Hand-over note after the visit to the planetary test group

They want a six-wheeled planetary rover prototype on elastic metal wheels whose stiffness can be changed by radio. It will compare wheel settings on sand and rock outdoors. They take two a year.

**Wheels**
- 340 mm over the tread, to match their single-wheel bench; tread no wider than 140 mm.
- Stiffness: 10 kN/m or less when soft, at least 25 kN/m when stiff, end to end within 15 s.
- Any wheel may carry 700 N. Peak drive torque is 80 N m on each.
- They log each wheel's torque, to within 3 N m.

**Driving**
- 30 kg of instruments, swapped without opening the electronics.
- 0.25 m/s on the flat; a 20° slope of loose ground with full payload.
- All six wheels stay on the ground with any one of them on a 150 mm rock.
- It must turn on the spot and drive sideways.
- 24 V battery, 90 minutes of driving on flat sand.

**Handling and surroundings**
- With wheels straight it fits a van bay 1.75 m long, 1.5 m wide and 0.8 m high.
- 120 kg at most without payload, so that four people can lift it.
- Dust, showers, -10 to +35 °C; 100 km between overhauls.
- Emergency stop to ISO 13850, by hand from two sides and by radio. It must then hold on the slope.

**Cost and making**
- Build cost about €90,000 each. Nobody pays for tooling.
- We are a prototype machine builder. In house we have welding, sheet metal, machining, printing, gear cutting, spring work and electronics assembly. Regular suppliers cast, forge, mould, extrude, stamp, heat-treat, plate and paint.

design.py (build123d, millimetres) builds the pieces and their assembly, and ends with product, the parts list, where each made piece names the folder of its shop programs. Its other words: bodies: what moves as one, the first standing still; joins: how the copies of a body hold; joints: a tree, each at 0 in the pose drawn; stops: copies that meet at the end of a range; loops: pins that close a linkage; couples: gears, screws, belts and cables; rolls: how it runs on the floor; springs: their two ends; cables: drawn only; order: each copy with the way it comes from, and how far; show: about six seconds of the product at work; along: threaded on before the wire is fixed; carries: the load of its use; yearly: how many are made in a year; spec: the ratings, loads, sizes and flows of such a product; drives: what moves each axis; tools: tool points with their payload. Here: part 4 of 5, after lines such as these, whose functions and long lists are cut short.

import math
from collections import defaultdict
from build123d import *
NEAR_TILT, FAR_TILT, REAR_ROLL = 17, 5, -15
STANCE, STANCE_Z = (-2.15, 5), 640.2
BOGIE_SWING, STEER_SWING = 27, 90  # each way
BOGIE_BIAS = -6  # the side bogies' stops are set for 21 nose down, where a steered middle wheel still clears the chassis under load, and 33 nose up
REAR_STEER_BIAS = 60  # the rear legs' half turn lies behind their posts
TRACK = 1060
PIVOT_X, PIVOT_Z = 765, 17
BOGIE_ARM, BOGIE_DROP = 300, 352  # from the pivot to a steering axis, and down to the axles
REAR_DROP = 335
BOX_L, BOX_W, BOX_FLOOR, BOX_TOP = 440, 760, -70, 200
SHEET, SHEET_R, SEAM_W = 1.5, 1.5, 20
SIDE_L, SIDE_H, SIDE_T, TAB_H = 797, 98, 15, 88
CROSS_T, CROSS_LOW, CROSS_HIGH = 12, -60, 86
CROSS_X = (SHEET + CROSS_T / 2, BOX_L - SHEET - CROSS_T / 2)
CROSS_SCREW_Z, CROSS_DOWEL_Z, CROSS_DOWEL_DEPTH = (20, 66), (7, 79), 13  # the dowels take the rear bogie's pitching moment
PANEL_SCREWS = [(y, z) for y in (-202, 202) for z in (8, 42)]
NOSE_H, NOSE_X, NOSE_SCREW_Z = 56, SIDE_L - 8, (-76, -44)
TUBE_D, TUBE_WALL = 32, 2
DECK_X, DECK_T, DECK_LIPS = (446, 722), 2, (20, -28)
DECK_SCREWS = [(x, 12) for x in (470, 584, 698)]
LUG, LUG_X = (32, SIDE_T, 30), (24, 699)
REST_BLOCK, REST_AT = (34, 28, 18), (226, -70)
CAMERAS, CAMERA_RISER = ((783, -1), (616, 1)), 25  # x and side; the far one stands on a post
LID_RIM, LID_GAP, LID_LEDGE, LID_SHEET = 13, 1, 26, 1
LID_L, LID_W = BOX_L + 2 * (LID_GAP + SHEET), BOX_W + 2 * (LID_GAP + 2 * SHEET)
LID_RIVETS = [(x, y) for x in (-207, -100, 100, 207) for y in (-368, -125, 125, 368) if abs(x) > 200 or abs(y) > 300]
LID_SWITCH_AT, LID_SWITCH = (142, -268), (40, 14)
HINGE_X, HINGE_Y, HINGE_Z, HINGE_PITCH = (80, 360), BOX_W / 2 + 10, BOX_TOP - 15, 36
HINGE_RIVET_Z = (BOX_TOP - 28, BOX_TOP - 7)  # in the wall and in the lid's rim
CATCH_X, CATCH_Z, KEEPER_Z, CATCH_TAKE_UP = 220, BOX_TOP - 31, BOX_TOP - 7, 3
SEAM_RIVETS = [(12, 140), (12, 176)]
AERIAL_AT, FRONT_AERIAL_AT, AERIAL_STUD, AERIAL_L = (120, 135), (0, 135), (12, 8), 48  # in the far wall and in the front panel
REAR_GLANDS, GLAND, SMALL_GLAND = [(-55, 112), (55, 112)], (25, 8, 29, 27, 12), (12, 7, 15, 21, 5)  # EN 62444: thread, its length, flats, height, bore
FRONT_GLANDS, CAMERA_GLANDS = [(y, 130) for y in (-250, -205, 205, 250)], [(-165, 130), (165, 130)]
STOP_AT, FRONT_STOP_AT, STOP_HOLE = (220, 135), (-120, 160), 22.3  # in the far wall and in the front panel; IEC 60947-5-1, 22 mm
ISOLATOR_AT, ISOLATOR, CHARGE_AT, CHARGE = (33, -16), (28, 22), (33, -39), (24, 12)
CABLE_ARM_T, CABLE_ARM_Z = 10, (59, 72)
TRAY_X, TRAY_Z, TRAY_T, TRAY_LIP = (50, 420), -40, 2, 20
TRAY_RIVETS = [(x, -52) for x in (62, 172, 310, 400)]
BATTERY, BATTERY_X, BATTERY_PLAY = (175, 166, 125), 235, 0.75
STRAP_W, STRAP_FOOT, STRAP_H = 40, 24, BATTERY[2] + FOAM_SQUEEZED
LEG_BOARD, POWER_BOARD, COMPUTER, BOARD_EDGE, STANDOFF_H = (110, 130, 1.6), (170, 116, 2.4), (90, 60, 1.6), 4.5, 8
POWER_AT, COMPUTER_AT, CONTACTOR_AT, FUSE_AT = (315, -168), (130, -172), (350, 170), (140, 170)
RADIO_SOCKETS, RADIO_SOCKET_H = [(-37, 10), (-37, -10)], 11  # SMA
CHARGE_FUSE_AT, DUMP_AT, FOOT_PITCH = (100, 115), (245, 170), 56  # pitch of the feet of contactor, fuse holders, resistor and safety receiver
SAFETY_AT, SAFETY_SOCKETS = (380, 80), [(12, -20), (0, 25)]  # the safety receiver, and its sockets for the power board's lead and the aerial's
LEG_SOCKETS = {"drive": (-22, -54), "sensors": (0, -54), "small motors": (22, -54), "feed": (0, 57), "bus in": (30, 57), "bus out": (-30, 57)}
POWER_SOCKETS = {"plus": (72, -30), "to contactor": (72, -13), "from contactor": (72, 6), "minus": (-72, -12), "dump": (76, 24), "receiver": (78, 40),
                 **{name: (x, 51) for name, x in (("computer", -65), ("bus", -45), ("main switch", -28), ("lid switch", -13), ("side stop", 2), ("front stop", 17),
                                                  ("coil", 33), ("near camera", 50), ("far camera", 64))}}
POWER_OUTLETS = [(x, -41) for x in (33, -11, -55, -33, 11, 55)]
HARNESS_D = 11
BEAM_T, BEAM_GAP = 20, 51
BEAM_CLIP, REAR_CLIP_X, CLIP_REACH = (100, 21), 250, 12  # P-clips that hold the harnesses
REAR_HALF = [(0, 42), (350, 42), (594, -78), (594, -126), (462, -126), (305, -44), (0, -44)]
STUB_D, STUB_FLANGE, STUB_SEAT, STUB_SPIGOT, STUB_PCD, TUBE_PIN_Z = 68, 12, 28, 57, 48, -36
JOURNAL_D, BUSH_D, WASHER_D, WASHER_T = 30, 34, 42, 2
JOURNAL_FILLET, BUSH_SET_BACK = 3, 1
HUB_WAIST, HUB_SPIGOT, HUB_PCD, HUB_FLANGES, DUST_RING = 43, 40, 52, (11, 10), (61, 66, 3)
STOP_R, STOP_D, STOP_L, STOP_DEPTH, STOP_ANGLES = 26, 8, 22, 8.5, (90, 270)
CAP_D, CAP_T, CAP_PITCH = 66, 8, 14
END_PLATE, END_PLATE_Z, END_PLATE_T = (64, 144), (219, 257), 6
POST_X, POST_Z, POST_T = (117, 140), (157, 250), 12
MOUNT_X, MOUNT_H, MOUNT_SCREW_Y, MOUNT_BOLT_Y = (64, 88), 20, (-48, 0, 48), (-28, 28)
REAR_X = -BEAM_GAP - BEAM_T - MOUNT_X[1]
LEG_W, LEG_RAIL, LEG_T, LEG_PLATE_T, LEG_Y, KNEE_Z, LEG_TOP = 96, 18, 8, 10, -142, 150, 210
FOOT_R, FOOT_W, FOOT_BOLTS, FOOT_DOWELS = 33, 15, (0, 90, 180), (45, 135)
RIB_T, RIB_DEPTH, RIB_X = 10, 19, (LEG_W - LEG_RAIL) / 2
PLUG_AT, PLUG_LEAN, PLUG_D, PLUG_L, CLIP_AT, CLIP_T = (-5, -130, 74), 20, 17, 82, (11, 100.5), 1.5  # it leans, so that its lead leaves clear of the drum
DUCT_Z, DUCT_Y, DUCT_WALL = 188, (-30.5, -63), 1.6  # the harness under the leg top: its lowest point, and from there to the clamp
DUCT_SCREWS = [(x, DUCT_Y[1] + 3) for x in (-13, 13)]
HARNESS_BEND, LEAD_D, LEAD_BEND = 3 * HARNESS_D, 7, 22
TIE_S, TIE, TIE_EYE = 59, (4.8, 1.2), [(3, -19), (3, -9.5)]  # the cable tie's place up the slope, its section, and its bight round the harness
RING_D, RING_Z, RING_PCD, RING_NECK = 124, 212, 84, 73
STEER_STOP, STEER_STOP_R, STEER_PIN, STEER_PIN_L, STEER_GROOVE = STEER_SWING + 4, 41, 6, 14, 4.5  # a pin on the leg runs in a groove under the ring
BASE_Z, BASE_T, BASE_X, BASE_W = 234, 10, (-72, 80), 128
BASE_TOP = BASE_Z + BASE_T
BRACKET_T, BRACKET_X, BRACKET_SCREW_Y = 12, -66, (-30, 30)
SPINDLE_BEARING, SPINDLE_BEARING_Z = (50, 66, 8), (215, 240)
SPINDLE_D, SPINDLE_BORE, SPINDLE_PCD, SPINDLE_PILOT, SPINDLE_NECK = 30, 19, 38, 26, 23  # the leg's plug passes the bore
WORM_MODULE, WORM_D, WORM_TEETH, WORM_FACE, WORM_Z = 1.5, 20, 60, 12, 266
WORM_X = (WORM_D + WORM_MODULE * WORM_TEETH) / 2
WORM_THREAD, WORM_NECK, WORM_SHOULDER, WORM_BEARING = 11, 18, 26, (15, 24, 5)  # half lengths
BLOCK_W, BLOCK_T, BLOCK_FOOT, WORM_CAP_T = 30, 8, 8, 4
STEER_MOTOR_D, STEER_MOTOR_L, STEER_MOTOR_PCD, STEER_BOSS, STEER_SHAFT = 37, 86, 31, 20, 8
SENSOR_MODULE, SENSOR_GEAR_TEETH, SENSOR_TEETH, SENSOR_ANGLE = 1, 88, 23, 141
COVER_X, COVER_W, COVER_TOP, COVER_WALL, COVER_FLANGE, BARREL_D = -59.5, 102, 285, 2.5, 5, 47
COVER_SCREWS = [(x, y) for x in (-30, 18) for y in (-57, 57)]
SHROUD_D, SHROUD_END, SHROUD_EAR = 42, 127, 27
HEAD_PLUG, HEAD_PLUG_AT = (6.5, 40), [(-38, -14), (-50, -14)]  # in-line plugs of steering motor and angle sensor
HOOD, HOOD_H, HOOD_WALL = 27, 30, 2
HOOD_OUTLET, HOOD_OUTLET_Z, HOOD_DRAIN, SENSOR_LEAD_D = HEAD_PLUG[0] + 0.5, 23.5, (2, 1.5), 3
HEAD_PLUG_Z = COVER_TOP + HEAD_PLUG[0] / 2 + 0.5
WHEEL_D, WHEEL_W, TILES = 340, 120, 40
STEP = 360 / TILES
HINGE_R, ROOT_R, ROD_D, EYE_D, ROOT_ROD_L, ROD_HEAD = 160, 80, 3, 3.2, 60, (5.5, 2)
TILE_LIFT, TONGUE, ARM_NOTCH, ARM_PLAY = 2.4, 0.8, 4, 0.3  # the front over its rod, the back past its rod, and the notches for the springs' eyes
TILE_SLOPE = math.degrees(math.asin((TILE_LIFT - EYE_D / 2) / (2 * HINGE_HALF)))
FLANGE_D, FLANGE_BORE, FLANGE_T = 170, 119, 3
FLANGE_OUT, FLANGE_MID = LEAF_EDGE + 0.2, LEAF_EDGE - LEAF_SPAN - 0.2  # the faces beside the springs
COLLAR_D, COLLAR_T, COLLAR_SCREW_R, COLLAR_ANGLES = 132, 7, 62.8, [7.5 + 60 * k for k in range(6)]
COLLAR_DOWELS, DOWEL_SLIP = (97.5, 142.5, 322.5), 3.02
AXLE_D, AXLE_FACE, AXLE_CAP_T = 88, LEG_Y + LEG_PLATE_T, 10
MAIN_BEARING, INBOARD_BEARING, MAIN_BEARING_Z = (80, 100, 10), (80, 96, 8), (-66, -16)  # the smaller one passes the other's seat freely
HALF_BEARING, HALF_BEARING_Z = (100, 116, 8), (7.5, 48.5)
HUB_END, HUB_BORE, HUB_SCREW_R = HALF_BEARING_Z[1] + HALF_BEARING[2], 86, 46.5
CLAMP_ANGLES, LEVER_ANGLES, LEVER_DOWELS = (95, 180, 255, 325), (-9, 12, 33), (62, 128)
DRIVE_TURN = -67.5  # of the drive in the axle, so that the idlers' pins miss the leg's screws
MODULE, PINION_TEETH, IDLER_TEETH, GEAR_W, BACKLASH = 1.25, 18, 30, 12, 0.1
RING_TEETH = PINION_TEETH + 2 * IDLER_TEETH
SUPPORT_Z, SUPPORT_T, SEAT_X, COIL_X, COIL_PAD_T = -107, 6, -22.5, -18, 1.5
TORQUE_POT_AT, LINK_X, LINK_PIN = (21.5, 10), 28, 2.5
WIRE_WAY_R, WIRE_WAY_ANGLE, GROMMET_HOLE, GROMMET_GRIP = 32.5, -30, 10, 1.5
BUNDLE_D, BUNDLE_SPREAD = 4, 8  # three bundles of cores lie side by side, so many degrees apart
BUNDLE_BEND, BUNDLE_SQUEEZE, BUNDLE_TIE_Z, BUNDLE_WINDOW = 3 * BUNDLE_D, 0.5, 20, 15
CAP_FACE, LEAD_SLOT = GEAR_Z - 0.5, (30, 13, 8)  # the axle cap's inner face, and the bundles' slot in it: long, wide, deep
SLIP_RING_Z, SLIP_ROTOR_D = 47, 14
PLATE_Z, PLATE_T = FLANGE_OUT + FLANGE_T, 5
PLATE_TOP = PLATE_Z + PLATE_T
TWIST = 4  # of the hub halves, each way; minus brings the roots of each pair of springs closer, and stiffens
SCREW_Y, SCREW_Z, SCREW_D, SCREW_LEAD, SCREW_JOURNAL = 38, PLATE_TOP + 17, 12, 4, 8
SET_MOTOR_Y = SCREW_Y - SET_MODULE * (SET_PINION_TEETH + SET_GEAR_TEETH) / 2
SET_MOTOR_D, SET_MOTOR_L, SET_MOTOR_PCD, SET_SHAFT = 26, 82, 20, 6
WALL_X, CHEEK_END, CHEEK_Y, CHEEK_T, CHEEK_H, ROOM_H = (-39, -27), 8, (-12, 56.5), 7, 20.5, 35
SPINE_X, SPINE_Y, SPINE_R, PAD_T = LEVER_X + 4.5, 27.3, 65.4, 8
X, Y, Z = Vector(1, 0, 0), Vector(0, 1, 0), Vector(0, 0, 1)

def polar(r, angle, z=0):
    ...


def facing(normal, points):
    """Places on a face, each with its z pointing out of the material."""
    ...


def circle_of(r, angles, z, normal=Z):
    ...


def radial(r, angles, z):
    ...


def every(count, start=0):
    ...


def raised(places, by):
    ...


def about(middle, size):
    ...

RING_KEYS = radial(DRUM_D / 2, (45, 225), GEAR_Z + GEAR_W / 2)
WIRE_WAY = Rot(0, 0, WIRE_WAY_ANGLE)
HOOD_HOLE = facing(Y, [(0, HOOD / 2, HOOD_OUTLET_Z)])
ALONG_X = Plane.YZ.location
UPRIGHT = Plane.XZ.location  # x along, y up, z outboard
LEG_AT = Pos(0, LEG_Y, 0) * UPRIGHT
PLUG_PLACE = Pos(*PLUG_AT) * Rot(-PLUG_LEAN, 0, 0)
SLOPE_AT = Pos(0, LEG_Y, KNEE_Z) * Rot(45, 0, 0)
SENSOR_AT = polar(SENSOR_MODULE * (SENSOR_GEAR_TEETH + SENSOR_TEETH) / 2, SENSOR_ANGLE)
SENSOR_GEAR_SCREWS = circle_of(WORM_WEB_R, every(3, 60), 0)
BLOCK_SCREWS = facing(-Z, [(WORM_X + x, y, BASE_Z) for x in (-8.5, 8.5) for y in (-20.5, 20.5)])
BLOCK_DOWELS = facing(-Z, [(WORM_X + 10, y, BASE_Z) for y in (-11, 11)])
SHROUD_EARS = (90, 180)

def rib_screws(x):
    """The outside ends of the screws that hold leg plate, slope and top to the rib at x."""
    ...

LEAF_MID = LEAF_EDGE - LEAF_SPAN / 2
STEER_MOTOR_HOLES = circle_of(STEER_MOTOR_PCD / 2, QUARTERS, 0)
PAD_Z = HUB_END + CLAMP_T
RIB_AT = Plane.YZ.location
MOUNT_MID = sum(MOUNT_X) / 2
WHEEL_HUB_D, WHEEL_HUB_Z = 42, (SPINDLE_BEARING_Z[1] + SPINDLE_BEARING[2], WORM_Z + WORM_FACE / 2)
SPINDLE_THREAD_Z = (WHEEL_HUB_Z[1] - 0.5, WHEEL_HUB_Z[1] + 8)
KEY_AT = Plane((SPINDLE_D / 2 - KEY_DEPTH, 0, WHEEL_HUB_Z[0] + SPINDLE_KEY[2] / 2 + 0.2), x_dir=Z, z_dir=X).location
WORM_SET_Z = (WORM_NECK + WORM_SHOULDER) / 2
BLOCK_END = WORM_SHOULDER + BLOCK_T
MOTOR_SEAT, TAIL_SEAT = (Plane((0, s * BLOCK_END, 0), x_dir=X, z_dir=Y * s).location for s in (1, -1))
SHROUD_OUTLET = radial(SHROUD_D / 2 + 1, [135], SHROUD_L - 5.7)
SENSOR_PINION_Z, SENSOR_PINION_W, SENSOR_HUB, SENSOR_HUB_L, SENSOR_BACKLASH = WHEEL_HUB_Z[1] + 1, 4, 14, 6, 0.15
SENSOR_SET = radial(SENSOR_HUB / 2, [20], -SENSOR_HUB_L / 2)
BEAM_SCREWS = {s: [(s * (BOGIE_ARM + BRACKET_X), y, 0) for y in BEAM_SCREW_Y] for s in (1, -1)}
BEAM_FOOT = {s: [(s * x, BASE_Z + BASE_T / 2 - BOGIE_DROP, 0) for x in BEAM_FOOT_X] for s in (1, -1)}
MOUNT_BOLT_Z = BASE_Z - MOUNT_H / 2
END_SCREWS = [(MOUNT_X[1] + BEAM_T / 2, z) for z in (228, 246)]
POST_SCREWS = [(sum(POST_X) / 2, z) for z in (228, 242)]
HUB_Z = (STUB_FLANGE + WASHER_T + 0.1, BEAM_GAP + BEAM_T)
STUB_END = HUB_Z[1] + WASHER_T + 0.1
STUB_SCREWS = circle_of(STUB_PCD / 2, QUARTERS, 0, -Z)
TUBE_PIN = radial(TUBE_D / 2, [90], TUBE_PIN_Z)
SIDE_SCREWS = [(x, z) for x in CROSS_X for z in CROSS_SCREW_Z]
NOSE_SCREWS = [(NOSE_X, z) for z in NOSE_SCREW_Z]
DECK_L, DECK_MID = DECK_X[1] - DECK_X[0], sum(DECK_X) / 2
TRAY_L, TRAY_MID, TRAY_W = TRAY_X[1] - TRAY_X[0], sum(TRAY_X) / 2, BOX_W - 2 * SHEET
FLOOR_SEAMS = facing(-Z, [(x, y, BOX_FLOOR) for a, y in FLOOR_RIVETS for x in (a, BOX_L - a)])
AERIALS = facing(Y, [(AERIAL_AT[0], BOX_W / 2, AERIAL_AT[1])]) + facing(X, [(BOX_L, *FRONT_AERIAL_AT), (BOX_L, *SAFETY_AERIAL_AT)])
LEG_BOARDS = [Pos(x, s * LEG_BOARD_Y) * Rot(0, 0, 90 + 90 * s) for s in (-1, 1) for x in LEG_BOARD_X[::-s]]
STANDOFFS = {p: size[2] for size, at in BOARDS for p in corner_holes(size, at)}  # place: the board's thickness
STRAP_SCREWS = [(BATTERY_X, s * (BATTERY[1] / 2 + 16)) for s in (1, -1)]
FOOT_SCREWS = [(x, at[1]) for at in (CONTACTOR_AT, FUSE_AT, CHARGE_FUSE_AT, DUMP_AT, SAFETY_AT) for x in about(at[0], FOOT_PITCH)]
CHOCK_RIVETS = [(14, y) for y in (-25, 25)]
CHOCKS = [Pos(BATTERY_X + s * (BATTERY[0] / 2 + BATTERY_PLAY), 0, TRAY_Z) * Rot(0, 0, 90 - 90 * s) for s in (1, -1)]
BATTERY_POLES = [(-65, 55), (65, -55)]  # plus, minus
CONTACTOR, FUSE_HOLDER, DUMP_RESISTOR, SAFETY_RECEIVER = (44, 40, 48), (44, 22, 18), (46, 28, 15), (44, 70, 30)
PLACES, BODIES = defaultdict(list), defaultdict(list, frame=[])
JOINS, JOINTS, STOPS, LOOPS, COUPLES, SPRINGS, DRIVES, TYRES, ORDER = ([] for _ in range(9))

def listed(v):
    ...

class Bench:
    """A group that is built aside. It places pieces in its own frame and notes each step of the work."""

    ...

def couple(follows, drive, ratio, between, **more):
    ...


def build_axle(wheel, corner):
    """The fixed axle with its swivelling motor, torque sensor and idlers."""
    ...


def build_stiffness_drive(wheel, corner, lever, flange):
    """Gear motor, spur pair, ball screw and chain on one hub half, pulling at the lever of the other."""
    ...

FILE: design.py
def build_spring_row(wheel, side, inner_flange, body):
    """Root rods, leaf springs and the closing flange of one hub half."""
    row = Rot(90 - 90 * side, 0, 0)
    wheel.fit("Root rod", [row * Pos(polar(ROOT_R, a, PLATE_Z - ROOT_ROD_L)) for a in every(TILES, STEP / 2)], 120, body, press=inner_flange)
    places = [row * Rot(0, 0, a) * Pos(0, 0, LEAF_MID) for a in every(TILES)]
    leaves = wheel.place("Leaf spring", places)
    for every_other in (leaves[::2], leaves[1::2]):
        wheel.step(every_other, Z * side, 130)
    flange = wheel.put("Inboard flange" if side > 0 else "Outboard flange", row * Pos(0, 0, FLANGE_OUT + FLANGE_T / 2) * row * Pos(0, 0, -FLANGE_T / 2), Z * side, 90, body)
    if body != wheel.body:
        for leaf, p in zip(leaves, places):
            root, hinge = (wheel.point((p * Pos(end)).position) for end in (polar(ROOT_R, STEP / 2), polar(HINGE_R, 0)))
            SPRINGS.append({"copy": leaf, "from": [wheel.body, hinge], "to": [body, root]})
    return flange


WHEEL_AT = Plane((0, 0, 0), x_dir=-X, z_dir=Y).location


def build_wheel(corner, frame):
    leg, rim, half = (f"{corner} {n}" for n in ("leg", "wheel", "hub half"))
    wheel = Bench(rim, frame * WHEEL_AT, rim)
    wheel.joint(rim, leg, rim, (0, 0, 0), Z)
    wheel.joint(f"{corner} stiffness", rim, half, (0, 0, HALF_BEARING_Z[0] + 4), Z, (-TWIST, TWIST))
    axle, idlers = build_axle(wheel, corner)

    driven = wheel.aside("driven half")
    hub = driven.put("Outer hub")
    driven.bearing("Inboard bearing", Pos(0, 0, MAIN_BEARING_Z[1]), -Z, 130, (rim, leg), hub)
    driven.put("Bearing spacer", way=-Z, travel=120, body=leg)
    driven.bearing("Main bearing", Pos(0, 0, MAIN_BEARING_Z[0]), -Z, 80, (rim, leg), hub)
    driven.put("Hub circlip", Pos(0, 0, MAIN_BEARING_Z[0] - 3), -Z, 70, snap=hub)
    ring = driven.put("Ring gear", way=-Z, press=hub)
    driven.fit("Set screw M4x6", RING_KEYS)
    driven_flange = driven.put("Hub flange", Pos(0, 0, -FLANGE_MID), Z, 80)
    driven.fit("Cap screw M3x8", circle_of(COLLAR_SCREW_R, COLLAR_ANGLES, FLANGE_T - FLANGE_MID))
    driven.fit("Dowel 3x10", circle_of(COLLAR_SCREW_R, COLLAR_DOWELS, 10 - PLATE_Z, -Z), press=hub)
    for idler, gear in idlers:
        couple(idler, rim, RING_TEETH / IDLER_TEETH, [gear, ring])

    closure = wheel.aside("drum ring")
    closure.put("Drum seal", way=Z, travel=15, press=closure.put("Drum ring", press=hub))

    twisting = wheel.aside("twisting half", body=half)
    shell = twisting.put("Inner hub")
    twisting.bearing("Twist bearing", Pos(0, 0, HALF_BEARING_Z[0]), -Z, 20, (half, rim), shell)
    twisting.put("Twist spacer", way=Z, travel=50, body=rim)
    twisting.bearing("Twist roller bearing", Pos(0, 0, HALF_BEARING_Z[1]), Z, 20, (half, rim), shell)
    twisting.put("Split seal", way=-Z, press=shell)
    twisting_flange = twisting.put("Hub flange", Pos(0, 0, FLANGE_MID - FLANGE_T), -Z)
    twisting.fit("Cap screw M3x8", circle_of(COLLAR_SCREW_R, COLLAR_ANGLES, FLANGE_MID - FLANGE_T, -Z))
    twisting.fit("Dowel 3x16", circle_of(COLLAR_SCREW_R, COLLAR_DOWELS, PLATE_TOP - 16), press=shell)

    wheel.take(axle)
    wheel.take(driven, Z, 200)
    wheel.put("Axle nut", way=Z, travel=90, body=leg)
    wheel.take(closure, -Z)
    wheel.take(twisting, Z, 80)
    build_spring_row(wheel, -1, driven_flange, rim)
    wheel.fit("Cap screw M3x8", circle_of(COLLAR_SCREW_R, COLLAR_ANGLES, -PLATE_Z, -Z))
    flange = build_spring_row(wheel, 1, twisting_flange, half)
    wheel.fit("Dowel 4x12", circle_of(HUB_SCREW_R, LEVER_DOWELS, PAD_Z - 12), press=hub)
    lever = wheel.put("Preload lever", way=Z)
    wheel.fit("Cap screw M4x16", circle_of(HUB_SCREW_R, LEVER_ANGLES, PAD_Z + PAD_T - 4))
    wheel.fit("Sunk screw M4x12", circle_of(HUB_SCREW_R, CLAMP_ANGLES, PAD_Z))
    build_stiffness_drive(wheel, corner, lever, flange)
    tiles = []
    for a in every(TILES, STEP / 2):
        out = a - TILE_SLOPE
        tiles += wheel.place("Tread tile", [Plane(polar(HINGE_R, a + STEP / 2) + polar(TILE_LIFT, out), x_dir=polar(1, out + 90), z_dir=polar(1, out)).location])
        wheel.step(tiles[-1:], path=[wheel.way(polar(2.8, out + 90)), wheel.way(polar(20, out))])
    rods = wheel.place("Hinge rod", [Pos(polar(HINGE_R, a)) for a in every(TILES, STEP)])
    wheel.step(rods, -Z, 135)
    JOINS.extend([rod, tile, "stake"] for rod, tile in zip(rods, tiles))
    TYRES.append([rim, *tiles])
    return wheel


def build_leg(corner, frame, bias, ring):
    leg = Bench(f"{corner} leg", frame, f"{corner} leg")
    leg.put("Leg plate", LEG_AT)
    for x in (-RIB_X, RIB_X):
        leg.put("Leg rib", Pos(x, 0, 0) * RIB_AT, Y)
    upright, sloping, level = (a + b for a, b in zip(rib_screws(-RIB_X), rib_screws(RIB_X)))
    leg.fit("Button screw M4x16", upright)
    slope = leg.put("Leg slope", SLOPE_AT, Z - Y)
    leg.fit("Button screw M4x12", sloping)
    top = leg.put("Leg top", Pos(0, 0, LEG_TOP), Z)
    pin = leg.put("Dowel 6x14", Pos(polar(STEER_STOP_R, 90 - bias, LEG_TOP - LEG_T)), Z, press=top)
    STOPS.extend({"joint": f"{corner} steer", "at": end, "between": [pin, ring]} for end in about(bias, 2 * STEER_STOP))
    leg.fit("Sunk screw M4x16", level)
    tie = leg.place("Cable tie", [SLOPE_AT * Pos(0, TIE_S)])
    leg.step(tie, in_place="tied")
    JOINS.append([*tie, slope, "tie"])
    plug = leg.aside("connector")
    plug.put("Leg connector", PLUG_PLACE, PLUG_PLACE.z_axis.direction, 50, clamp=plug.put("Connector clip"))
    leg.take(plug, Y)
    leg.fit("Cap screw M3x8", facing(Y, [(CLIP_AT[0], LEG_Y + LEG_PLATE_T + CLIP_T, CLIP_AT[1])]))
    return leg


def build_steering(corner, frame, bogie, hand, rear):
    """A steering head with its leg. hand: the side of x on which the worm lies."""
    leg, worm, sensor, steer = (f"{corner} {n}" for n in ("leg", "worm", "angle sensor", "steer"))
    turned_base, x = Rot(0, 0, 90 - 90 * hand), hand * WORM_X
    head = Bench(f"{corner} steering", frame, bogie)
    bias = hand * REAR_STEER_BIAS * rear
    head.joint(steer, bogie, leg, (0, 0, SPINDLE_BEARING_Z[1]), Z, about(bias, 2 * STEER_STOP))
    ring = head.put("Steering ring")
    head.bearing("Spindle bearing", Pos(0, 0, SPINDLE_BEARING_Z[0]), -Z, 20, (bogie, leg), ring)
    head.put("Spindle spacer", way=Z, travel=30, body=leg)
    head.bearing("Spindle bearing", Pos(0, 0, SPINDLE_BEARING_Z[1]), Z, 20, (bogie, leg), ring)
    head.put("Spindle seal", way=-Z, press=ring)
    head.put("Steering spindle", way=-Z, travel=90, body=leg)
    handed = "Right" if hand > 0 else "Left"
    base = head.put("Rear steering base" if rear else f"{handed} steering base", turned_base, Z, 60)
    head.fit("Sunk screw M4x20", circle_of(RING_PCD / 2, every(6), BASE_TOP))
    head.put("Spindle key", KEY_AT, X, 15, leg)
    worm_wheel = head.put("Worm wheel", Pos(0, 0, WORM_Z), Z, 40, leg)
    head.put("Spindle nut", Pos(0, 0, WHEEL_HUB_Z[1]), Z, 25, leg)
    head.put("Felt ring", Pos(0, 0, SPINDLE_THREAD_Z[1]), Z, 15, leg)
    gear = head.put("Sensor gear", Pos(0, 0, SENSOR_PINION_Z), Z, 25, leg)
    head.fit("Sunk screw M4x10", raised(SENSOR_GEAR_SCREWS, SENSOR_PINION_Z + SENSOR_PINION_W), body=leg)

    shaft = head.aside("worm")
    axis = Plane((x, 0, WORM_Z), x_dir=X * -hand, z_dir=Y).location
    inboard, outboard = (Pos(x, 0, WORM_Z) * seat for seat in raised([MOTOR_SEAT, TAIL_SEAT], -BLOCK_T))
    yoke = shaft.put("Worm block", Pos(x, 0, WORM_Z))
    shaft.bearing("Worm bearing", inboard, -Y, 15, (bogie, worm), yoke)
    drive = shaft.unit("Steering motor", "Steering motor shaft", axis * Pos(0, 0, BLOCK_END) * Rot(180, 0, 0), Y, 30, (bogie, worm))
    shaft.fit("Cap screw M3x12", [inboard * Rot(180, 0, 0) * p for p in STEER_MOTOR_HOLES])
    thread = shaft.put("Worm", axis, -Y, 70, worm)
    shaft.fit("Set screw M4x5", [axis * p for p in radial(STEER_SHAFT / 2 + 4, [0], WORM_SET_Z)], body=worm)
    shaft.bearing("Worm bearing", outboard, -Y, 15, (bogie, worm), yoke)
    shaft.fit("Worm cap", raised([outboard], BLOCK_T))
    shaft.fit("Cap screw M3x12", [outboard * p for p in raised(STEER_MOTOR_HOLES, BLOCK_T + WORM_CAP_T)])
    head.take(shaft, X * hand, 50)
    head.fit("Dowel 4x16", [turned_base * p for p in raised(BLOCK_DOWELS, -16)], press=base)
    head.fit("Sunk screw M4x20", [turned_base * p for p in BLOCK_SCREWS], 45)

    lid = head.aside("cover")
    angle = 90 + hand * (SENSOR_ANGLE - 90)
    at = polar(SENSOR_AT.length, angle, COVER_TOP)
    lag = 180 / SENSOR_TEETH - angle * SENSOR_GEAR_TEETH / SENSOR_TEETH
    cover = lid.put(f"{handed} steering cover")
    lid.unit("Angle sensor", "Angle sensor shaft", Pos(at) * Rot(180, 0, 0), Z, 25, (bogie, sensor))
    lid.put("Angle sensor nut", Pos(at - Z * (COVER_WALL + 2.5)), -Z, 45)
    meshed = Pos(at.X, at.Y, SENSOR_PINION_Z) * Rot(0, 0, angle + 180 - lag % (360 / SENSOR_TEETH))
    pinion = lid.put("Sensor pinion", meshed, -Z, 35, sensor)
    grub = meshed * SENSOR_SET[0]
    lid.step(lid.place("Set screw M3x4", [grub], sensor), path=[lid.way(grub.z_axis.direction * 12), lid.way(Z * -40)])
    hood = lid.put("Sensor hood", Pos(at), Z, 30, glue=cover)  # with silicone, which peels off when the sensor is changed
    lid.fit("Hood grommet", [Pos(at) * p for p in HOOD_HOLE], 15, snap=hood)
    for px, py in HEAD_PLUG_AT:
        lid.put("Head plug", Pos(hand * px, py, HEAD_PLUG_Z) * UPRIGHT, Z, 15, snap=cover)
    head.take(lid, Z, 60)
    head.fit("Cap screw M3x12", [turned_base * Pos(*p, BASE_TOP + COVER_FLANGE) for p in COVER_SCREWS])
    head.put(f"{handed} motor shroud", shroud_place(hand), Y, 90)
    head.fit("Tapping screw", [shroud_place(hand) * p for p in circle_of(SHROUD_EAR, SHROUD_EARS, 3)])
    if rear:
        head.put("Rear mount", Pos(-hand * MOUNT_MID, 0, BASE_Z), -Z)
        head.fit("Cap screw M6x25", [Pos(-hand * MOUNT_MID, y, BASE_TOP) for y in MOUNT_SCREW_Y], 35)
    else:
        head.put("Steering bracket", Pos(hand * BRACKET_X, 0, BASE_TOP) * ALONG_X, X * -hand)
        head.fit("Cap screw M6x20", facing(-Z, [(hand * BRACKET_X, y, BASE_Z) for y in BRACKET_SCREW_Y]))
    head.take(build_leg(corner, frame, bias, ring), -Z)
    head.fit("Cap screw M5x20", circle_of(SPINDLE_PCD / 2, every(6), LEG_TOP - LEG_T, -Z), body=leg)
    head.put("Cable duct", way=-Z, travel=20, body=leg)
    head.fit("Button screw M4x10", facing(-Z, [(*p, LEG_TOP - LEG_T - 3) for p in DUCT_SCREWS]), body=leg)

    head.joint(worm, bogie, worm, (x, WORM_SHOULDER + 2.5, WORM_Z), Y)
    head.joint(sensor, bogie, sensor, tuple(at), Z)
    couple(worm, steer, -hand * WORM_TEETH, [thread, worm_wheel])
    couple(sensor, steer, -SENSOR_GEAR_TEETH / SENSOR_TEETH, [pinion, gear])
    DRIVES.append({"joint": steer, "by": drive, "rated": 36, "peak": 54, "speed": 11})
    head.take(build_wheel(corner, frame), Y, 12)
    head.fit("Axle screw", [LEG_AT * p for p in circle_of(FOOT_R, FOOT_BOLTS, 0)], body=leg)
    return head


def shroud_place(hand):
    return Plane((hand * WORM_X, COVER_W / 2, WORM_Z), x_dir=-Z if hand > 0 else -X, z_dir=Y).location


def build_stub(rover, at, grip, tube=None):
    stub = rover.aside(f"stub {len(PLACES['Pivot stub']) + 1}", at)
    shaft = stub.put("Pivot stub")
    *_, pin = stub.fit("Stop pin", circle_of(STOP_R, STOP_ANGLES, 0), press=shaft)
    stub.put("Dust ring", Pos(0, 0, STUB_FLANGE), Z, 70, glue=shaft)
    rover.take(stub, at.z_axis.direction, 70)
    for p in raised(STUB_SCREWS, grip):
        rover.fit("Cap screw M6x25", [at * p], 40 if tube else 120)
    if tube:
        JOINS.append([shaft, tube, "glue"])  # epoxy fills the play
        rover.fit("Dowel 6x32", [at * p for p in raised(TUBE_PIN, -TUBE_D)], 40, press=shaft)
    return pin


def build_beam(bogie, piece, at):
    bogie.put(piece, at)
    hub = bogie.aside("hub", at * Pos(0, 0, -BEAM_GAP))
    sleeve = hub.put("Pivot hub")
    hub.fit("Pivot bush", [Pos(0, 0, BEAM_GAP), Pos(0, 0, HUB_Z[0] + BUSH_SET_BACK + BEAM_T) * Rot(180, 0, 0)], press=sleeve)
    bogie.take(hub, -at.z_axis.direction)
    bogie.fit("Sunk screw M5x30", [at * p for p in circle_of(HUB_PCD / 2, every(6), BEAM_T - 0.2)], 40)
    return sleeve


def clip_harness(bogie, at):
    bogie.fit("Harness clip", [at])
    bogie.fit("Button screw M4x10", raised([at], 1))


def hang_bogie(rover, bogie, at, stop, span):
    """Slides a bogie on its stub and caps it."""
    rover.fit("Shoulder washer", raised([at], STUB_FLANGE), 70)
    rover.take(bogie, at.z_axis.direction, 300)
    rover.fit("Thrust washer", raised([at], STUB_END - WASHER_T))
    cap = rover.aside(f"{bogie.body} cap", at * Pos(0, 0, STUB_END))
    cap.put("Dust ring", Rot(180, 0, 0), -Z, glue=cap.put("Pivot cap"))
    rover.take(cap, at.z_axis.direction)
    rover.fit("Pivot screw", [at * Pos(x, 0, STUB_END + CAP_T) for x in about(0, CAP_PITCH)])
    STOPS.extend({"joint": bogie.body, "at": end, "between": stop} for end in span)


SIDE_Y = BOX_W / 2 + SIDE_T
SIDES = (("near", -1, NEAR_TILT), ("far", 1, FAR_TILT))
REAR_STUB = Plane((0, 0, 0), x_dir=-Y, z_dir=-X).location
CORNERS = {}  # name: frame, bogie, hand


def side_pivot(side, tilt):
    """The frame of a side bogie: -y is outboard."""
    return Pos(PIVOT_X, 0, PIVOT_Z) * Rot(0, tilt, 0) * Rot(0, 0, 90 + 90 * side)


def side_stub(side):
    return side_pivot(side, BOGIE_BIAS) * Pos(0, -SIDE_Y, 0) * UPRIGHT


def build_side_bogie(rover, name, side, tilt, pin):
    body, flat, span = f"{name} bogie", Pos(0, -SIDE_Y - BEAM_GAP, 0) * UPRIGHT, about(BOGIE_BIAS - tilt, 2 * BOGIE_SWING)
    rover.joint(body, "frame", body, (PIVOT_X, side * (SIDE_Y + BEAM_GAP + BEAM_T / 2), PIVOT_Z), Y, span, holds_by="load")
    bogie = Bench(body, rover.frame * side_pivot(side, tilt), body)
    hub = build_beam(bogie, "Side bogie", flat)
    for where, hand in (("front", -side), ("middle", side)):
        corner, frame = f"{name} {where}", bogie.frame * Pos(hand * BOGIE_ARM, -TRACK / 2, -BOGIE_DROP)
        CORNERS[corner] = frame, body, hand
        clip_harness(bogie, flat * Plane((hand * BEAM_CLIP[0], BEAM_CLIP[1] - CLIP_REACH, 0), x_dir=Y, z_dir=-Z).location)
        bogie.take(build_steering(corner, frame, body, hand, False), X * hand, 300)
        bogie.fit("Cap screw M6x35", [flat * p for p in facing(-Z, BEAM_SCREWS[hand])], 45)
        bogie.fit("Cap screw M5x30", [flat * p for p in facing(-Z, BEAM_FOOT[hand])], 40)
    hang_bogie(rover, bogie, side_stub(side), [hub, pin], span)


def build_rear_bogie(rover, pin):
    body, span = "rear bogie", about(-REAR_ROLL, 2 * BOGIE_SWING)
    rover.joint(body, "frame", body, (-BEAM_GAP - BEAM_T / 2, 0, 0), X, span, holds_by="load")
    bogie = Bench(body, rover.frame * Rot(REAR_ROLL, 0, 0), body)
    hub = build_beam(bogie, "Rear bogie", REAR_STUB * Pos(0, 0, BEAM_GAP))
    for name, side, _ in SIDES:
        corner, axle = f"{name} rear", Pos(REAR_X, side * TRACK / 2, -REAR_DROP)
        CORNERS[corner] = bogie.frame * axle * Rot(0, 0, 90 + 90 * side), body, side
        clip_harness(bogie, Pos(4 - BEAM_GAP - BEAM_T / 2, side * REAR_CLIP_X, REAR_HALF[0][1]) * Rot(0, 0, 180))
        bogie.take(build_steering(corner, *CORNERS[corner], True), -X, 150)
        bogie.fit("Cap screw M8x40", [axle * p for p in facing(X, [(MOUNT_X[1] + BEAM_T, y, MOUNT_BOLT_Z) for y in MOUNT_BOLT_Y])], 50)
        for piece, y, screws in (("Rear end plate", END_PLATE_T, END_SCREWS), ("Rear post", -POST_T, POST_SCREWS)):
            bogie.put(piece, axle * Pos(0, side * (BASE_W + y) / 2, 0) * UPRIGHT, X, 100)
            bogie.fit("Button screw M4x16", [axle * p for p in facing(Y * side, [(x, side * (BASE_W / 2 + END_PLATE_T), z) for x, z in screws])])
    hang_bogie(rover, bogie, REAR_STUB, [hub, pin], span)


BOARD_Z = TRAY_Z - TRAY_T + STANDOFF_H


def build_tray(rover):
    tray = rover.aside("tray")
    sheet = tray.put("Equipment tray", Pos(TRAY_MID, 0, TRAY_Z - TRAY_T))
    tray.fit("Board standoff", [Pos(*p, TRAY_Z - TRAY_T) for p in STANDOFFS], press=sheet)
    tray.fit("Clinch nut", facing(-Z, [(*p, TRAY_Z - TRAY_T) for p in STRAP_SCREWS + FOOT_SCREWS]), press=sheet)
    tray.fit("Battery chock", CHOCKS)
    tray.fit("Rivet 3x3.5", [c * Pos(*p, SHEET) for c in CHOCKS for p in CHOCK_RIVETS])
    return tray


def build_electrics(rover):
    for piece, places in (("Leg board", LEG_BOARDS), ("Power board", [Pos(*POWER_AT)]), ("Computer", [Pos(*COMPUTER_AT)])):
        rover.fit(piece, raised(places, BOARD_Z), 250)
    rover.fit("Button screw M3x6", [Pos(*p, BOARD_Z + t) for p, t in STANDOFFS.items()], 250)
    for piece, at in (("Contactor", CONTACTOR_AT), ("Main fuse", FUSE_AT), ("Charge fuse", CHARGE_FUSE_AT), ("Dump resistor", DUMP_AT), ("Safety receiver", SAFETY_AT), ("Battery", (BATTERY_X, 0))):
        rover.put(piece, Pos(*at, TRAY_Z), Z, 250)
    strap = rover.aside("strap", Pos(BATTERY_X, 0, TRAY_Z))
    strap.put("Battery pad", Pos(0, 0, STRAP_H), -Z, 140, glue=strap.put("Battery strap"))
    rover.take(strap, Z, 250)
    rover.fit("Button screw M4x10", [Pos(*p, TRAY_Z + 3) for p in FOOT_SCREWS] + [Pos(*p, TRAY_Z + SHEET) for p in STRAP_SCREWS], 250)


def build_lid(rover):
    top, rivets = BOX_TOP + SHEET + LID_SHEET, [x for h in HINGE_X for x in about(h, HINGE_PITCH)]
    lid = rover.aside("lid", body="lid")
    rim = lid.put("Lid frame", Pos(BOX_L / 2, 0, BOX_TOP))
    sheet = lid.put("Lid sheet", Pos(BOX_L / 2, 0, BOX_TOP + SHEET), Z, glue=rim)  # bedded in sealant, as are its rivets
    lid.fit("Rivet 3x2.5", [Pos(BOX_L / 2 + x, y, top) for x, y in LID_RIVETS])
    lid.put("Lid switch", Pos(BOX_L / 2, 0, top) * Pos(*LID_SWITCH_AT), Z, snap=sheet)
    gasket = lid.put("Lid gasket", Pos(BOX_L / 2, 0, BOX_TOP), -Z, glue=rim)
    leaves = [lid.unit("Hinge fixed leaf", "Hinge moving leaf", Pos(x, HINGE_Y, HINGE_Z), Y, 30, ("frame", "lid")) for x in HINGE_X]
    lid.fit("Rivet 3x4", facing(Y, [(x, LID_W / 2 + 2.5, HINGE_RIVET_Z[1]) for x in rivets]))
    rover.take(lid, Z, 60)
    rover.fit("Rivet 3x4", facing(Y, [(x, BOX_W / 2 + 2.5, HINGE_RIVET_Z[0]) for x in rivets]))
    keeper = rover.put("Catch keeper", Pos(CATCH_X, -LID_W / 2, KEEPER_Z) * UPRIGHT, -Y, body="lid", press=rim)
    return gasket, keeper, leaves[0]


def both_sides(points, y):
    return [p for s in (-1, 1) for p in facing(Y * s, [(x, s * y, z) for x, z in points])]


def through_wall(rover, piece, places):
    """Fittings with a nut behind the sheet."""
    rover.fit(piece, places, 60)
    rover.fit(f"{piece} nut", [p * Rot(180, 0, 0) for p in raised(places, -SHEET)], 50)

def build_rover():
    rover = Bench("rover", CHASSIS, "frame")
    tub = rover.put("Box tub")
    rover.take(build_tray(rover), Z, 270)
    rover.fit("Rivet 3x3.5", both_sides(TRAY_RIVETS, BOX_W / 2))
    for piece, x in zip(("Rear cross member", "Front cross member"), CROSS_X):
        rover.put(piece, Pos(x, 0, 0) * ALONG_X, Z, 270, glue=tub)  # sealant on its ends, where the side plates' screws pass the walls
    rover.fit("Dowel 6x24", both_sides([(CROSS_X[0], z) for z in CROSS_DOWEL_Z], BOX_W / 2 - SHEET - CROSS_DOWEL_DEPTH), press="Rear cross member-1")
    for name, side, _ in SIDES:
        rover.put(f"{name.title()} side plate", Pos(0, side * (SIDE_Y - SIDE_T / 2), 0) * UPRIGHT, Y * side)
    tube = rover.put("Cross tube", side_pivot(-1, BOGIE_BIAS) * UPRIGHT, X, 60)
    pins = [build_stub(rover, side_stub(side), SIDE_T, tube) for _, side, _ in SIDES]
    rover.put("Nose member", Pos(NOSE_X, 0, 0) * ALONG_X, X)
    rover.fit("Sunk screw M5x30", both_sides(SIDE_SCREWS + NOSE_SCREWS, SIDE_Y), 40)
    lugs = [Pos(x, s * (SIDE_Y - SIDE_T / 2), SIDE_H) for s in (-1, 1) for x in LUG_X]
    rover.fit("Payload lug", lugs, 110)
    rover.fit("Cap screw M6x35", raised(lugs, LUG[2] - 7), 120)
    for end, x, way in (("Rear", 0, -X), ("Front", BOX_L, X)):
        panel = rover.place(f"{end} panel", [Plane((x, 0, 0), x_dir=way.cross(Z), z_dir=-way).location])
        rover.step(panel, path=[rover.way(way * 25), rover.way(Z * 280)])
        JOINS.extend([*panel, bed, "glue"] for bed in (tub, f"{end} cross member-1"))  # sealant in the laps, on the cross member and under all that is screwed to the panel
        rover.fit("Button screw M4x12", facing(way, [(x, *p) for p in PANEL_SCREWS]))
    rover.fit("Rivet 3x3", both_sides([(x, z) for a, z in SEAM_RIVETS for x in (a, BOX_L - a)], BOX_W / 2 + SHEET) + raised(FLOOR_SEAMS, SHEET))
    rover.put("Payload deck", Pos(DECK_MID, 0, 0), Z, 230)
    rover.fit("Button screw M4x10", both_sides(DECK_SCREWS, DECK_T - BOX_W / 2))
    rests = [Plane((REST_AT[0], s * SIDE_Y, REST_AT[1]), x_dir=X, z_dir=Y * s).location for s in (-1, 1)]
    rover.fit("Trestle block", rests)
    rover.fit("Cap screw M8x20", raised(rests, REST_BLOCK[2] - 10), 35)
    for piece, (x, z) in (("Main switch", ISOLATOR_AT), ("Charge socket", CHARGE_AT)):
        rover.put(piece, Pos(x, -BOX_W / 2, z) * UPRIGHT, -Y, 50, snap=tub)
    for (name, side, tilt), pin in zip(SIDES, pins):
        build_side_bogie(rover, name, side, tilt, pin)
    build_rear_bogie(rover, build_stub(rover, REAR_STUB, SHEET + CROSS_T))
    rover.put("Cable arm", UPRIGHT, -X)
    rover.fit("Cap screw M4x25", facing(X, [(SHEET + CROSS_T, 0, z) for z in CABLE_ARM_Z]), 35)
    build_electrics(rover)
    through_wall(rover, "Harness gland", facing(-X, [(0, *p) for p in REAR_GLANDS]) + facing(X, [(BOX_L, *p) for p in FRONT_GLANDS]))
    through_wall(rover, "Camera gland", facing(X, [(BOX_L, *p) for p in CAMERA_GLANDS]))
    through_wall(rover, "Stop button", facing(Y, [(STOP_AT[0], BOX_W / 2, STOP_AT[1])]) + facing(X, [(BOX_L, *FRONT_STOP_AT)]))
    through_wall(rover, "Aerial", AERIALS)
    catch = rover.unit("Catch base", "Catch hook", Pos(CATCH_X, -BOX_W / 2, CATCH_Z) * UPRIGHT, -Y, 20, ("frame", "catch"))
    rover.fit("Nut M4", facing(Y, [(CATCH_X, SHEET - BOX_W / 2, CATCH_Z)]))
    gasket, keeper, hinge = build_lid(rover)
    near, far = (Pos(x, s * (SIDE_Y - SIDE_T / 2), SIDE_H) * Rot(0, 0, 90 + 90 * s) for x, s in CAMERAS)
    rover.fit("Camera post", [far])
    rover.fit("Camera", [near, far * Pos(0, 0, CAMERA_RISER)])
    rover.joint("catch", "frame", "catch", (CATCH_X, -BOX_W / 2 - 5.4, CATCH_Z), -Y, (0, 100), holds_by=catch)
    rover.joint("lid", "frame", "lid", (HINGE_X[0], HINGE_Y, HINGE_Z), -X, (0, 180), holds_by=hinge, after={"catch": 100})
    STOPS.extend([{"joint": "catch", "at": 0, "between": [catch[1], keeper]}, {"joint": "lid", "at": 0, "between": [gasket, tub]}, {"joint": "lid", "at": 180, "between": hinge}])
    ORDER.extend(rover.steps)
    return rover


CHASSIS = Pos(0, 0, STANCE_Z) * Rot(*STANCE, 0)
ROVER = build_rover()


# ======== Cables

CABLES = []
SLEEVED, BLACK, RED, GREY = "white plastic", "black rubber", "red plastic", "grey plastic"


def on(body, frame, *points):
    return [(body, (frame * Pos(p)).position) for p in points]


def in_box(*points):
    return on("frame", CHASSIS, *points)


def cable(d, finish, way):
    """A smooth cable through points on the bodies that carry it."""
    legs = [(b - a) / (b - a).length**2 for (_, a), (_, b) in zip(way, way[1:])]
    headings = [(a + b).normalized() for a, b in zip(legs[:1] + legs, legs + legs[-1:])]
    CABLES.append({"d": d, "finish": finish, "through": [[body, listed(p), listed(h)] for (body, p), h in zip(way, headings)]})


def wire(d, finish, way):
    """A lead in straight runs from corner to corner, each corner rounded."""
    through = [(*way[0], way[1][1] - way[0][1])]
    for k, ((_, a), (body, p), (_, b)) in enumerate(zip(way, way[1:], way[2:])):
        reach = min(7 * d, (p - a).length * (0.48 if k else 0.9), (b - p).length * (0.48 if k < len(way) - 3 else 0.9))
        through += [(body, p + (a - p).normalized() * reach, p - a), (body, p + (b - p).normalized() * reach, b - p)]
    through.append((*way[-1], way[-1][1] - way[-2][1]))
    CABLES.append({"d": d, "finish": finish, "through": [[body, listed(p), listed(h.normalized())] for body, p, h in through]})


def laid(start, heading, moves):
    """Points (y, z) along a lead: a move is a straight length, or a bend (angle to the left, radius)."""
    points = [Vector(start)]
    for move in moves:
        p = points[-1]
        if isinstance(move, tuple):
            angle, radius = move
            centre = p + polar(math.copysign(radius, angle), heading + 90)
            points += [centre + (p - centre).rotate(Axis.Z, angle * k / 3) for k in (1, 2, 3)]
            heading += angle
        else:
            points += [p + polar(move * k / 2, heading) for k in (1, 2)]
    return [(p.X, p.Y) for p in points]


def rising(foot, z):
    return [foot, Vector(foot.X, foot.Y, z)]


def socket_on(board, at, size=LEG_BOARD):
    return (board * Pos(*at, BOARD_Z + size[2])).position


def arch(d, finish, start, end, top, *over):
    """A lead between two upright terminals."""
    wire(d, finish, in_box(*rising(start, top), *[(*p, top) for p in over], *reversed(rising(end, top))))


def lay_supply():
    power = Pos(*POWER_AT)
    port = {name: socket_on(power, at, POWER_BOARD) for name, at in POWER_SOCKETS.items()}
    for stud in ("plus", "to contactor", "from contactor", "minus"):
        port[stud] += Z * 5
    plus, minus = (Vector(BATTERY_X + x, y, TRAY_Z + BATTERY[2] + 8) for x, y in BATTERY_POLES)
    units = ((FUSE_AT, FUSE_HOLDER), (CHARGE_FUSE_AT, FUSE_HOLDER), (CONTACTOR_AT, CONTACTOR), (DUMP_AT, DUMP_RESISTOR))
    fuse, charge_fuse, contactor, dump = ([Vector(at[0] + x, at[1], TRAY_Z + size[2] + 8) for x in (-12, 12)] for at, size in units)
    rocker = Vector(ISOLATOR_AT[0], 34 - BOX_W / 2, ISOLATOR_AT[1])
    arch(8, RED, plus, fuse[1], 125)
    arch(8, RED, fuse[0], port["plus"], 145)
    arch(8, RED, contactor[0], port["to contactor"], 75)
    arch(8, RED, contactor[1], port["from contactor"], 55)
    arch(8, BLACK, minus, port["minus"], 125)
    wire(4, GREY, in_box(rocker, rocker + Y * 90, (80, -200, 75), *reversed(rising(port["main switch"], 75))))
    for stud, x in zip(dump, (-2, 2)):
        arch(3, RED, stud, port["dump"] + X * x, 105)
    live, back = (Vector(x, 18 - BOX_W / 2, CHARGE_AT[1]) for x in about(CHARGE_AT[0], 10))
    wire(4, RED, in_box(live, live + Y * 180, (55, -90, 25), *reversed(rising(charge_fuse[0], 25))))
    wire(4, RED, in_box(*rising(charge_fuse[1], 50), plus - (55, 0, 2), plus - (7, 0, 2)))
    wire(4, BLACK, in_box(back, back + Y * 180, (75, -90, 0), minus - (200, 0, -4), minus - (7, 0, 2)))
    coil = Vector(CONTACTOR_AT[0], CONTACTOR_AT[1] - CONTACTOR[1] / 2, TRAY_Z + 40)
    wire(4, GREY, in_box(*rising(port["coil"], coil.Z), coil - Y * 40, coil))
    for name, button, inward in (("side stop", Vector(STOP_AT[0], BOX_W / 2, STOP_AT[1]), -Y), ("front stop", Vector(BOX_L, *FRONT_STOP_AT), -X)):
        wire(4, GREY, in_box(*rising(port[name], button.Z), button + inward * 80, button + inward * 47))
    switch = Vector(BOX_L / 2, 0, BOX_TOP + SHEET + LID_SHEET - 20) + LID_SWITCH_AT
    wire(4, GREY, in_box(*rising(port["lid switch"], 105), (420, -90, 70), (420, 365, 70)) + on("lid", CHASSIS, (400, 345, 185), (362, -150, 185), switch + (0, 45, -24), *reversed(rising(switch, switch.Z - 24))))
    arch(5, GREY, port["computer"], Vector(*COMPUTER_AT, BOARD_Z) + (32, 0, 16), 15)
    for at, aerial in zip(RADIO_SOCKETS, AERIALS):
        behind, stud = ((aerial * Pos(0, 0, -z)).position for z in (60, AERIAL_STUD[1]))
        wire(3, BLACK, in_box(*rising(Vector(*COMPUTER_AT, BOARD_Z) + (*at, RADIO_SOCKET_H), stud.Z), behind, stud))
    lead, coax = (Vector(*SAFETY_AT, TRAY_Z) + (*p, SAFETY_RECEIVER[2] + 8) for p in SAFETY_SOCKETS)
    arch(4, GREY, port["receiver"], lead, 20)
    safety_stud = (AERIALS[2] * Pos(0, 0, -AERIAL_STUD[1])).position
    wire(3, BLACK, in_box(*rising(coax, safety_stud.Z), safety_stud))
    for k, (board, outlet) in enumerate(zip(LEG_BOARDS, POWER_OUTLETS)):
        arch(6, RED, socket_on(power, outlet, POWER_BOARD), socket_on(board, LEG_SOCKETS["feed"]), 30 + 8 * k if board.position.Y < 0 else 160)
    for start, board in zip([port["bus"]] + [socket_on(board, LEG_SOCKETS["bus out"]) for board in LEG_BOARDS], LEG_BOARDS):
        arch(4, GREY, start, socket_on(board, LEG_SOCKETS["bus in"]), 15)
    arch(2, BLACK, *[socket_on(LEG_BOARDS[-1], LEG_SOCKETS["bus out"]) + X * x for x in (-6, 6)], -5)  # the bus ends in a loop with 120 Ohm
    for (x, side), name in zip(CAMERAS, ("near camera", "far camera")):
        (y, z), top = CAMERA_GLANDS[side > 0], SIDE_H + 7 + CAMERA_RISER * (side > 0)
        wire(4, BLACK, in_box(*rising(port[name], 100), (BOX_L - 45, y, z), (BOX_L + 55, y, z), (BOX_L + 90, side * 370, 55), (x, side * 370, 55), (x, side * 340, top), (x, side * BOX_W / 2, top)))


def lay_harness(corner, board):
    """One sleeved harness from a leg's board over pivot, beam and steering head to the plug on the leg."""
    frame, bogie, hand = CORNERS[corner]
    name, side, tilt = next(s for s in SIDES if corner.startswith(s[0]))
    start = rising(socket_on(board, LEG_SOCKETS["sensors"]), 30)
    for socket in ("drive", "small motors"):
        cable(6, SLEEVED, in_box(*rising(socket_on(board, LEG_SOCKETS[socket]), -12), start[1]))

    def sided(*points):
        return [(x, side * y, z) for x, y, z in points]

    def handed(*points):
        return [(hand * x, y, z) for x, y, z in points]

    if corner.endswith("rear"):
        y, z = REAR_GLANDS[1]
        way = in_box(*start, *sided((105, 270, 115), (80, 110, z), (24, y, z), (10, y, z), (-27, y, z), (-36, y, z), (-72, y + 2, z - 14)))
        way += on(bogie, CHASSIS * Rot(REAR_ROLL, 0, 0), *sided((-88, 85, 66), (-70, 170, 50), (-69, REAR_CLIP_X, 48.5), (-63, 350, 50), (-61, 440, 8)))
        loop = handed((-100, 30, 334), (-88, 4, 366), (-50, 0, 368), (-12, 0, 338))
    else:
        front = corner.endswith("front")
        (y, z), lane = FRONT_GLANDS[2 + front], 7 if front else -7
        way = in_box(*start, *sided((start[0].X + 12, 305, 110), *[(BOX_L + x, y, z) for x in (-24, -10, 28, 42)], (620, y + 35, 85), (PIVOT_X - 45 - lane, 305 + lane, 70),
                                    (PIVOT_X - 12 - lane, 355, 118), (PIVOT_X - 5 - lane, SIDE_Y + 5, 126)))
        way += on(bogie, CHASSIS * side_pivot(side, tilt), *handed((8, -470, 72), (24, -492, 42), (54, -482, 23), (63, -456, 21), (80, -440, 21), (BEAM_CLIP[0], -439.5, BEAM_CLIP[1]), (150, -438, 15)))
        loop = handed((-92, 96, 331), (-42, 86, 327), (-18, 62, 350), (-12, 44, 386), (6, 20, 402), (22, 2, 376), (13, 0, 336)) if front else handed((-112, 87, 364), (-94, 44, 364), (-80, 14, 394), (-44, 5, 409), (-6, 1, 388), (6, 0, 342))
    way += on(bogie, frame, *loop, (0, 0, COVER_TOP + 14))
    under = laid((DUCT_Y[0] + HARNESS_BEND, DUCT_Z + HARNESS_BEND), 270, [(-90, HARNESS_BEND), (-29.5, HARNESS_BEND), (29.5, HARNESS_BEND)])
    down = laid(under[-1], 180, [(90 - PLUG_LEAN, HARNESS_BEND)])[1:]
    leg = [(0, 0, COVER_TOP - 10), *[(0, *p) for p in under], *[(-1.2 * k, *p) for k, p in enumerate(down, 1)]]
    cable(HARNESS_D, SLEEVED, way + on(f"{corner} leg", frame, *leg) + on(f"{corner} leg", frame * PLUG_PLACE, (0, 0, PLUG_L + 8), (0, 0, PLUG_L)))

    branch = way[-len(loop) - (not corner.endswith("front"))]
    tails = []
    for x, y in HEAD_PLUG_AT:
        back = laid((y - HEAD_PLUG[1] / 2, HEAD_PLUG_Z), 180, [2, (-140, 14)])
        cable(4, SLEEVED, [branch] + on(bogie, frame, *handed((-52, 30, 353), (x, -12, 340), *[(x, *p) for p in reversed(back)])))
        tails.append([(x, *p) for p in laid((y + HEAD_PLUG[1] / 2, HEAD_PLUG_Z), 0, [1, (90, 12)])])
    outlet, hood = shroud_place(hand) * SHROUD_OUTLET[0], laid((SENSOR_AT.Y, COVER_TOP + HOOD_OUTLET_Z), 0, [HOOD / 2 + 2, (180, 10)])
    cable(4, SLEEVED, on(bogie, frame, *handed(*tails[0], (-37, 19, 314), (-32, 32, 327), (-10, 80, 320))) + on(bogie, frame * outlet, (0, 0, 18), (0, 0, 0), (0, 0, -6)))
    cable(SENSOR_LEAD_D, SLEEVED, on(bogie, frame, *handed(*tails[1], (-49, 20, 314), (-46, 31, 327), *[(SENSOR_AT.X, *p) for p in reversed(hood)])))


def lay_wheel_leads(corner):
    """The lead has three cores of 0.75 mm2 and thirteen of 0.14; its jacket ends behind the grommet, and they go on as three sleeved bundles."""
    frame, leg, half = CORNERS[corner][0], f"{corner} leg", f"{corner} hub half"
    wheel = frame * WHEEL_AT
    drive = wheel * Rot(0, 0, DRIVE_TURN) * WIRE_WAY
    lead = laid(PLUG_AT[1:], 270 - PLUG_LEAN, [1, (-30, LEAD_BEND), 16, (50, LEAD_BEND), 14.5, (90, LEAD_BEND)])
    cable(LEAD_D, BLACK, on(leg, frame, *[(PLUG_AT[0] * min(1, z / 50), y, z) for y, z in lead], (0, AXLE_FACE + 5, 0)))
    low, high, turn = CAP_FACE - LEAD_SLOT[2] + BUNDLE_D / 2, SLIP_RING_Z - BUNDLE_D / 2 - 0.5, (90, BUNDLE_BEND)
    run = WIRE_WAY_R - BUNDLE_BEND - BUNDLE_D
    *fixed, end = laid((BUNDLE_D, low), 0, [run, turn, 2, high - low - 2 * BUNDLE_BEND - 4, 2, turn, run])
    motor = f"{corner} motor swivel"  # its bundles end close to its axis, where they move 0.7 each way on a free length of 45
    for y, body in ((-BUNDLE_D, motor), (0, motor), (BUNDLE_D, leg)):  # phases; encoder, brake and thermistor; slip ring
        cable(BUNDLE_D, BLACK, on(leg, drive, *[(r, y, z) for r, z in fixed]) + on(body, drive, (end[0], y, end[1])))
    branch = on(leg, drive, (WIRE_WAY_R, BUNDLE_D, SUPPORT_Z - 1.8), (31.5, 9, SUPPORT_Z - 1.8), (27, 15, SUPPORT_Z - 6), (21, 18, SUPPORT_Z - 10.5))
    cable(2, GREY, branch + on(leg, wheel * Rot(0, 0, DRIVE_TURN), (*TORQUE_POT_AT, SUPPORT_Z - 10)))
    motor_end = Vector(WALL_X[1] + SET_MOTOR_L, SET_MOTOR_Y, SCREW_Z)
    cable(3, BLACK, on(half, wheel, (1, -4.5, PLATE_TOP), (14, -5, PLATE_TOP + 6), (40, -9, SCREW_Z - 4), motor_end + (2, -18, 0), motor_end + (10, -9, 0), motor_end))
    cable(2, GREY, on(half, wheel, (2, 3, PLATE_TOP), (12, 10, PLATE_TOP + 2), (18, 28, PLATE_TOP + 2), (18, 47, PLATE_TOP + 2)))


lay_supply()
for corner, board in zip(("near front", "near middle", "near rear", "far rear", "far middle", "far front"), LEG_BOARDS):
    lay_harness(corner, board)
    lay_wheel_leads(corner)


# ======== Pieces

WHITE, ALLOY, HARD_ALLOY, SHEET_ALLOY, GEAR_STEEL = "#ecebe0 paint", "aluminium 6061-T6", "aluminium 7075-T6", "aluminium 5052-H32", "alloy steel 42CrMo4"
PIECES = {}


def made(material, finish, *names, **more):
    PIECES.update({name: {"folder": name.lower().replace(" ", "_"), "material": material, "finish": finish, **more} for name in names})


def bought(sold_as, material, finish, grams, **more):
    PIECES.update({name: {"bought": sold_as, "material": material, "finish": finish, "grams": g, **more} for name, g in grams.items()})


def threads(name, male, d, pitch, places, length):
    """Threads that run from each place down its axis."""
    PIECES[name].setdefault("threads", []).extend({"male": male, "d": d, "pitch": pitch, "from": listed(p.position), "to": listed((p * Pos(0, 0, -length)).position)} for p in places)


made(ALLOY, WHITE, "Near side plate", "Far side plate", "Front cross member", "Rear cross member", "Nose member", "Cross tube", "Payload lug", "Trestle block", "Cable arm", "Side bogie", "Rear bogie",
     "Pivot cap", "Steering bracket", "Rear mount", "Rear end plate", "Rear post", "Right steering base", "Left steering base", "Rear steering base", "Steering ring")
made(HARD_ALLOY, WHITE, "Pivot stub", "Pivot hub", "Leg plate", "Leg slope", "Leg top", "Leg rib")
made(SHEET_ALLOY, WHITE, "Box tub", "Rear panel", "Front panel", "Lid frame", "Lid sheet", "Payload deck")
made(SHEET_ALLOY, "aluminium", "Equipment tray", "Battery strap", "Battery chock", "Mechanism cover")
made("PA12", WHITE, "Right steering cover", "Left steering cover", "Right motor shroud", "Left motor shroud", "Sensor hood")
made("PA12", "white plastic", "Cable duct", "Lead guard")
made("PA12", "white plastic", "Connector clip", flexible=True)
made(ALLOY, "aluminium", "Spindle spacer", "Worm block", "Worm cap", "Drum ring", "Bearing spacer", "Twist spacer", "Motor sleeve")
made(HARD_ALLOY, "aluminium", "Steering spindle", "Axle", "Axle nut", "Axle cap", "Gear support", "Cross lever", "Outer hub", "Inner hub", "Hub flange", "Outboard flange", "Inboard flange",
     "Mechanism plate", "Screw frame", "Carriage", "Sensor pinion", "Sensor lever", "Spring pad")
made(GEAR_STEEL, "steel", "Drive pinion", "Idler gear", "Ring gear", "Idler pin", "Stiffness pinion", "Screw gear", "Preload lever")
made("PTFE", "white plastic", "Drum seal", "Split seal", "Spindle seal", flexible=True)
made("PTFE", "white plastic", "Plain bearing")
made("acetal (POM)", "white plastic", "Thrust washer", "Shoulder washer", "Sensor gear")
made("stainless steel 420", "stainless steel", "Tread tile")
made("stainless steel 304", "stainless steel", "Sensor link")
made("tool steel O1", "black paint", "Leaf spring", flexible=True)
made("spring steel", "steel", "Reaction spring")
made("FR4", "green plastic", "Leg board", "Power board")
made("stainless steel 430", "brass", "Hinge rod", set=True)  # brass-plated, steel

bought("brushless planetary gear motor 52 mm, 24 V 100 W 4000 rpm, 53:1, with encoder, brake and winding thermistor", "steel", "black paint", {"Drive motor": 1200, "Drive motor shaft": 48})
bought("DC planetary gear motor 37 mm, 24 V 25 W, 110 rpm, 1.5 N m", "steel", "zinc steel", {"Steering motor": 340, "Steering motor shaft": 12})
bought("DC planetary gear motor 26 mm, 24 V 10 W, 12 rpm, 5 N m, with brake", "steel", "black paint", {"Stiffness motor": 200, "Stiffness motor shaft": 6.5})
bought("throated worm wheel, module 1.5, 60 teeth, CuSn12, 55 N m, bored and keyed to order", "phosphor bronze", "bronze", {"Worm wheel": 440})
bought("worm, module 1.5, one start, case-hardened and ground, ends machined to order", "steel", "steel", {"Worm": 92})
bought("ball screw and nut 12 x 4, 8.8 kN, short nut with M18x1 nose, end machined to order", "steel", "steel", {"Ball screw": 33, "Ball nut": 58})
bought("needle thrust bearing AXK 0821 with two washers AS 0821, 8 x 21 x 4, 22 kN static", "steel", "steel", {"Thrust bearing cage": 4, "Thrust bearing washer": 2})
bought("flanged wrapped composite bush 8 x 10 x 7.5, flange 15 x 1, 250 MPa static", "steel", "bronze", {"Screw bush": 2.4})
bought("shoulder screw with M3 thread, shoulder 4 across and 39 long, class 12.9", "steel", "blackened steel", {"Guide screw": 5})
bought("duplex roller chain ISO 606 06B-2, 3 links with connecting links", "steel", "blackened steel", {"Roller chain": 26})
bought("thin section bearing 80 x 100 x 10, radial, clearance C4, 15 kN", "steel", "steel", {"Main bearing outer ring": 89, "Main bearing inner ring": 62})
bought("thin section bearing 80 x 96 x 8, radial, clearance C4, 7.7 kN", "steel", "steel", {"Inboard bearing outer ring": 55, "Inboard bearing inner ring": 40})
bought("thin section bearing 100 x 116 x 8, four-point, 9.4 kN", "steel", "steel", {"Twist bearing outer ring": 67, "Twist bearing inner ring": 49})
bought("slim crossed roller bearing 100 x 116 x 8, full complement, 22 kN static", "steel", "steel", {"Twist roller bearing outer ring": 96, "Twist roller bearing inner ring": 54})
bought("ball bearing 61803, 17 x 26 x 5", "steel", "steel", {"Nose bearing outer ring": 5.4, "Nose bearing inner ring": 2.8})
bought("thin section bearing 50 x 66 x 8, angular 25 deg, 5 kN", "steel", "steel", {"Spindle bearing outer ring": 37, "Spindle bearing inner ring": 25})
bought("angular contact bearing 71802, 15 x 24 x 5", "steel", "steel", {"Worm bearing outer ring": 5, "Worm bearing inner ring": 2.5})
bought("bore circlip DIN 472 100 x 3, groove 103.5 x 3.15", "spring steel", "blackened steel", {"Hub circlip": 43}, flexible=True)
bought("wrapped composite bush 10 x 12 x 12", "steel", "bronze", {"Idler bush": 3})
bought("wrapped composite bush 30 x 34 x 20", "steel", "bronze", {"Pivot bush": 30})
bought("bearing lock nut DIN 981 KM6, M30x1.5, 45 x 7", "steel", "steel", {"Spindle nut": 45})
bought("parallel key DIN6885 A 8 x 7 x 20, steel C45", "steel", "steel", {"Spindle key": 8})
bought("oiled felt washer 22 x 29 x 3.5", "felt", "light grey plastic", {"Felt ring": 0.3})
bought("self-adhesive soft EPDM foam tape 9 x 5", "foam", "black rubber", {"Lid gasket": 10})
bought("self-adhesive EPDM foam tape 40 x 5", "foam", "black rubber", {"Battery pad": 4})
bought("slip ring 60 x 12, 8 ways, 2 A", "aluminium", "black plastic", {"Slip ring": 55, "Slip ring rotor": 6})
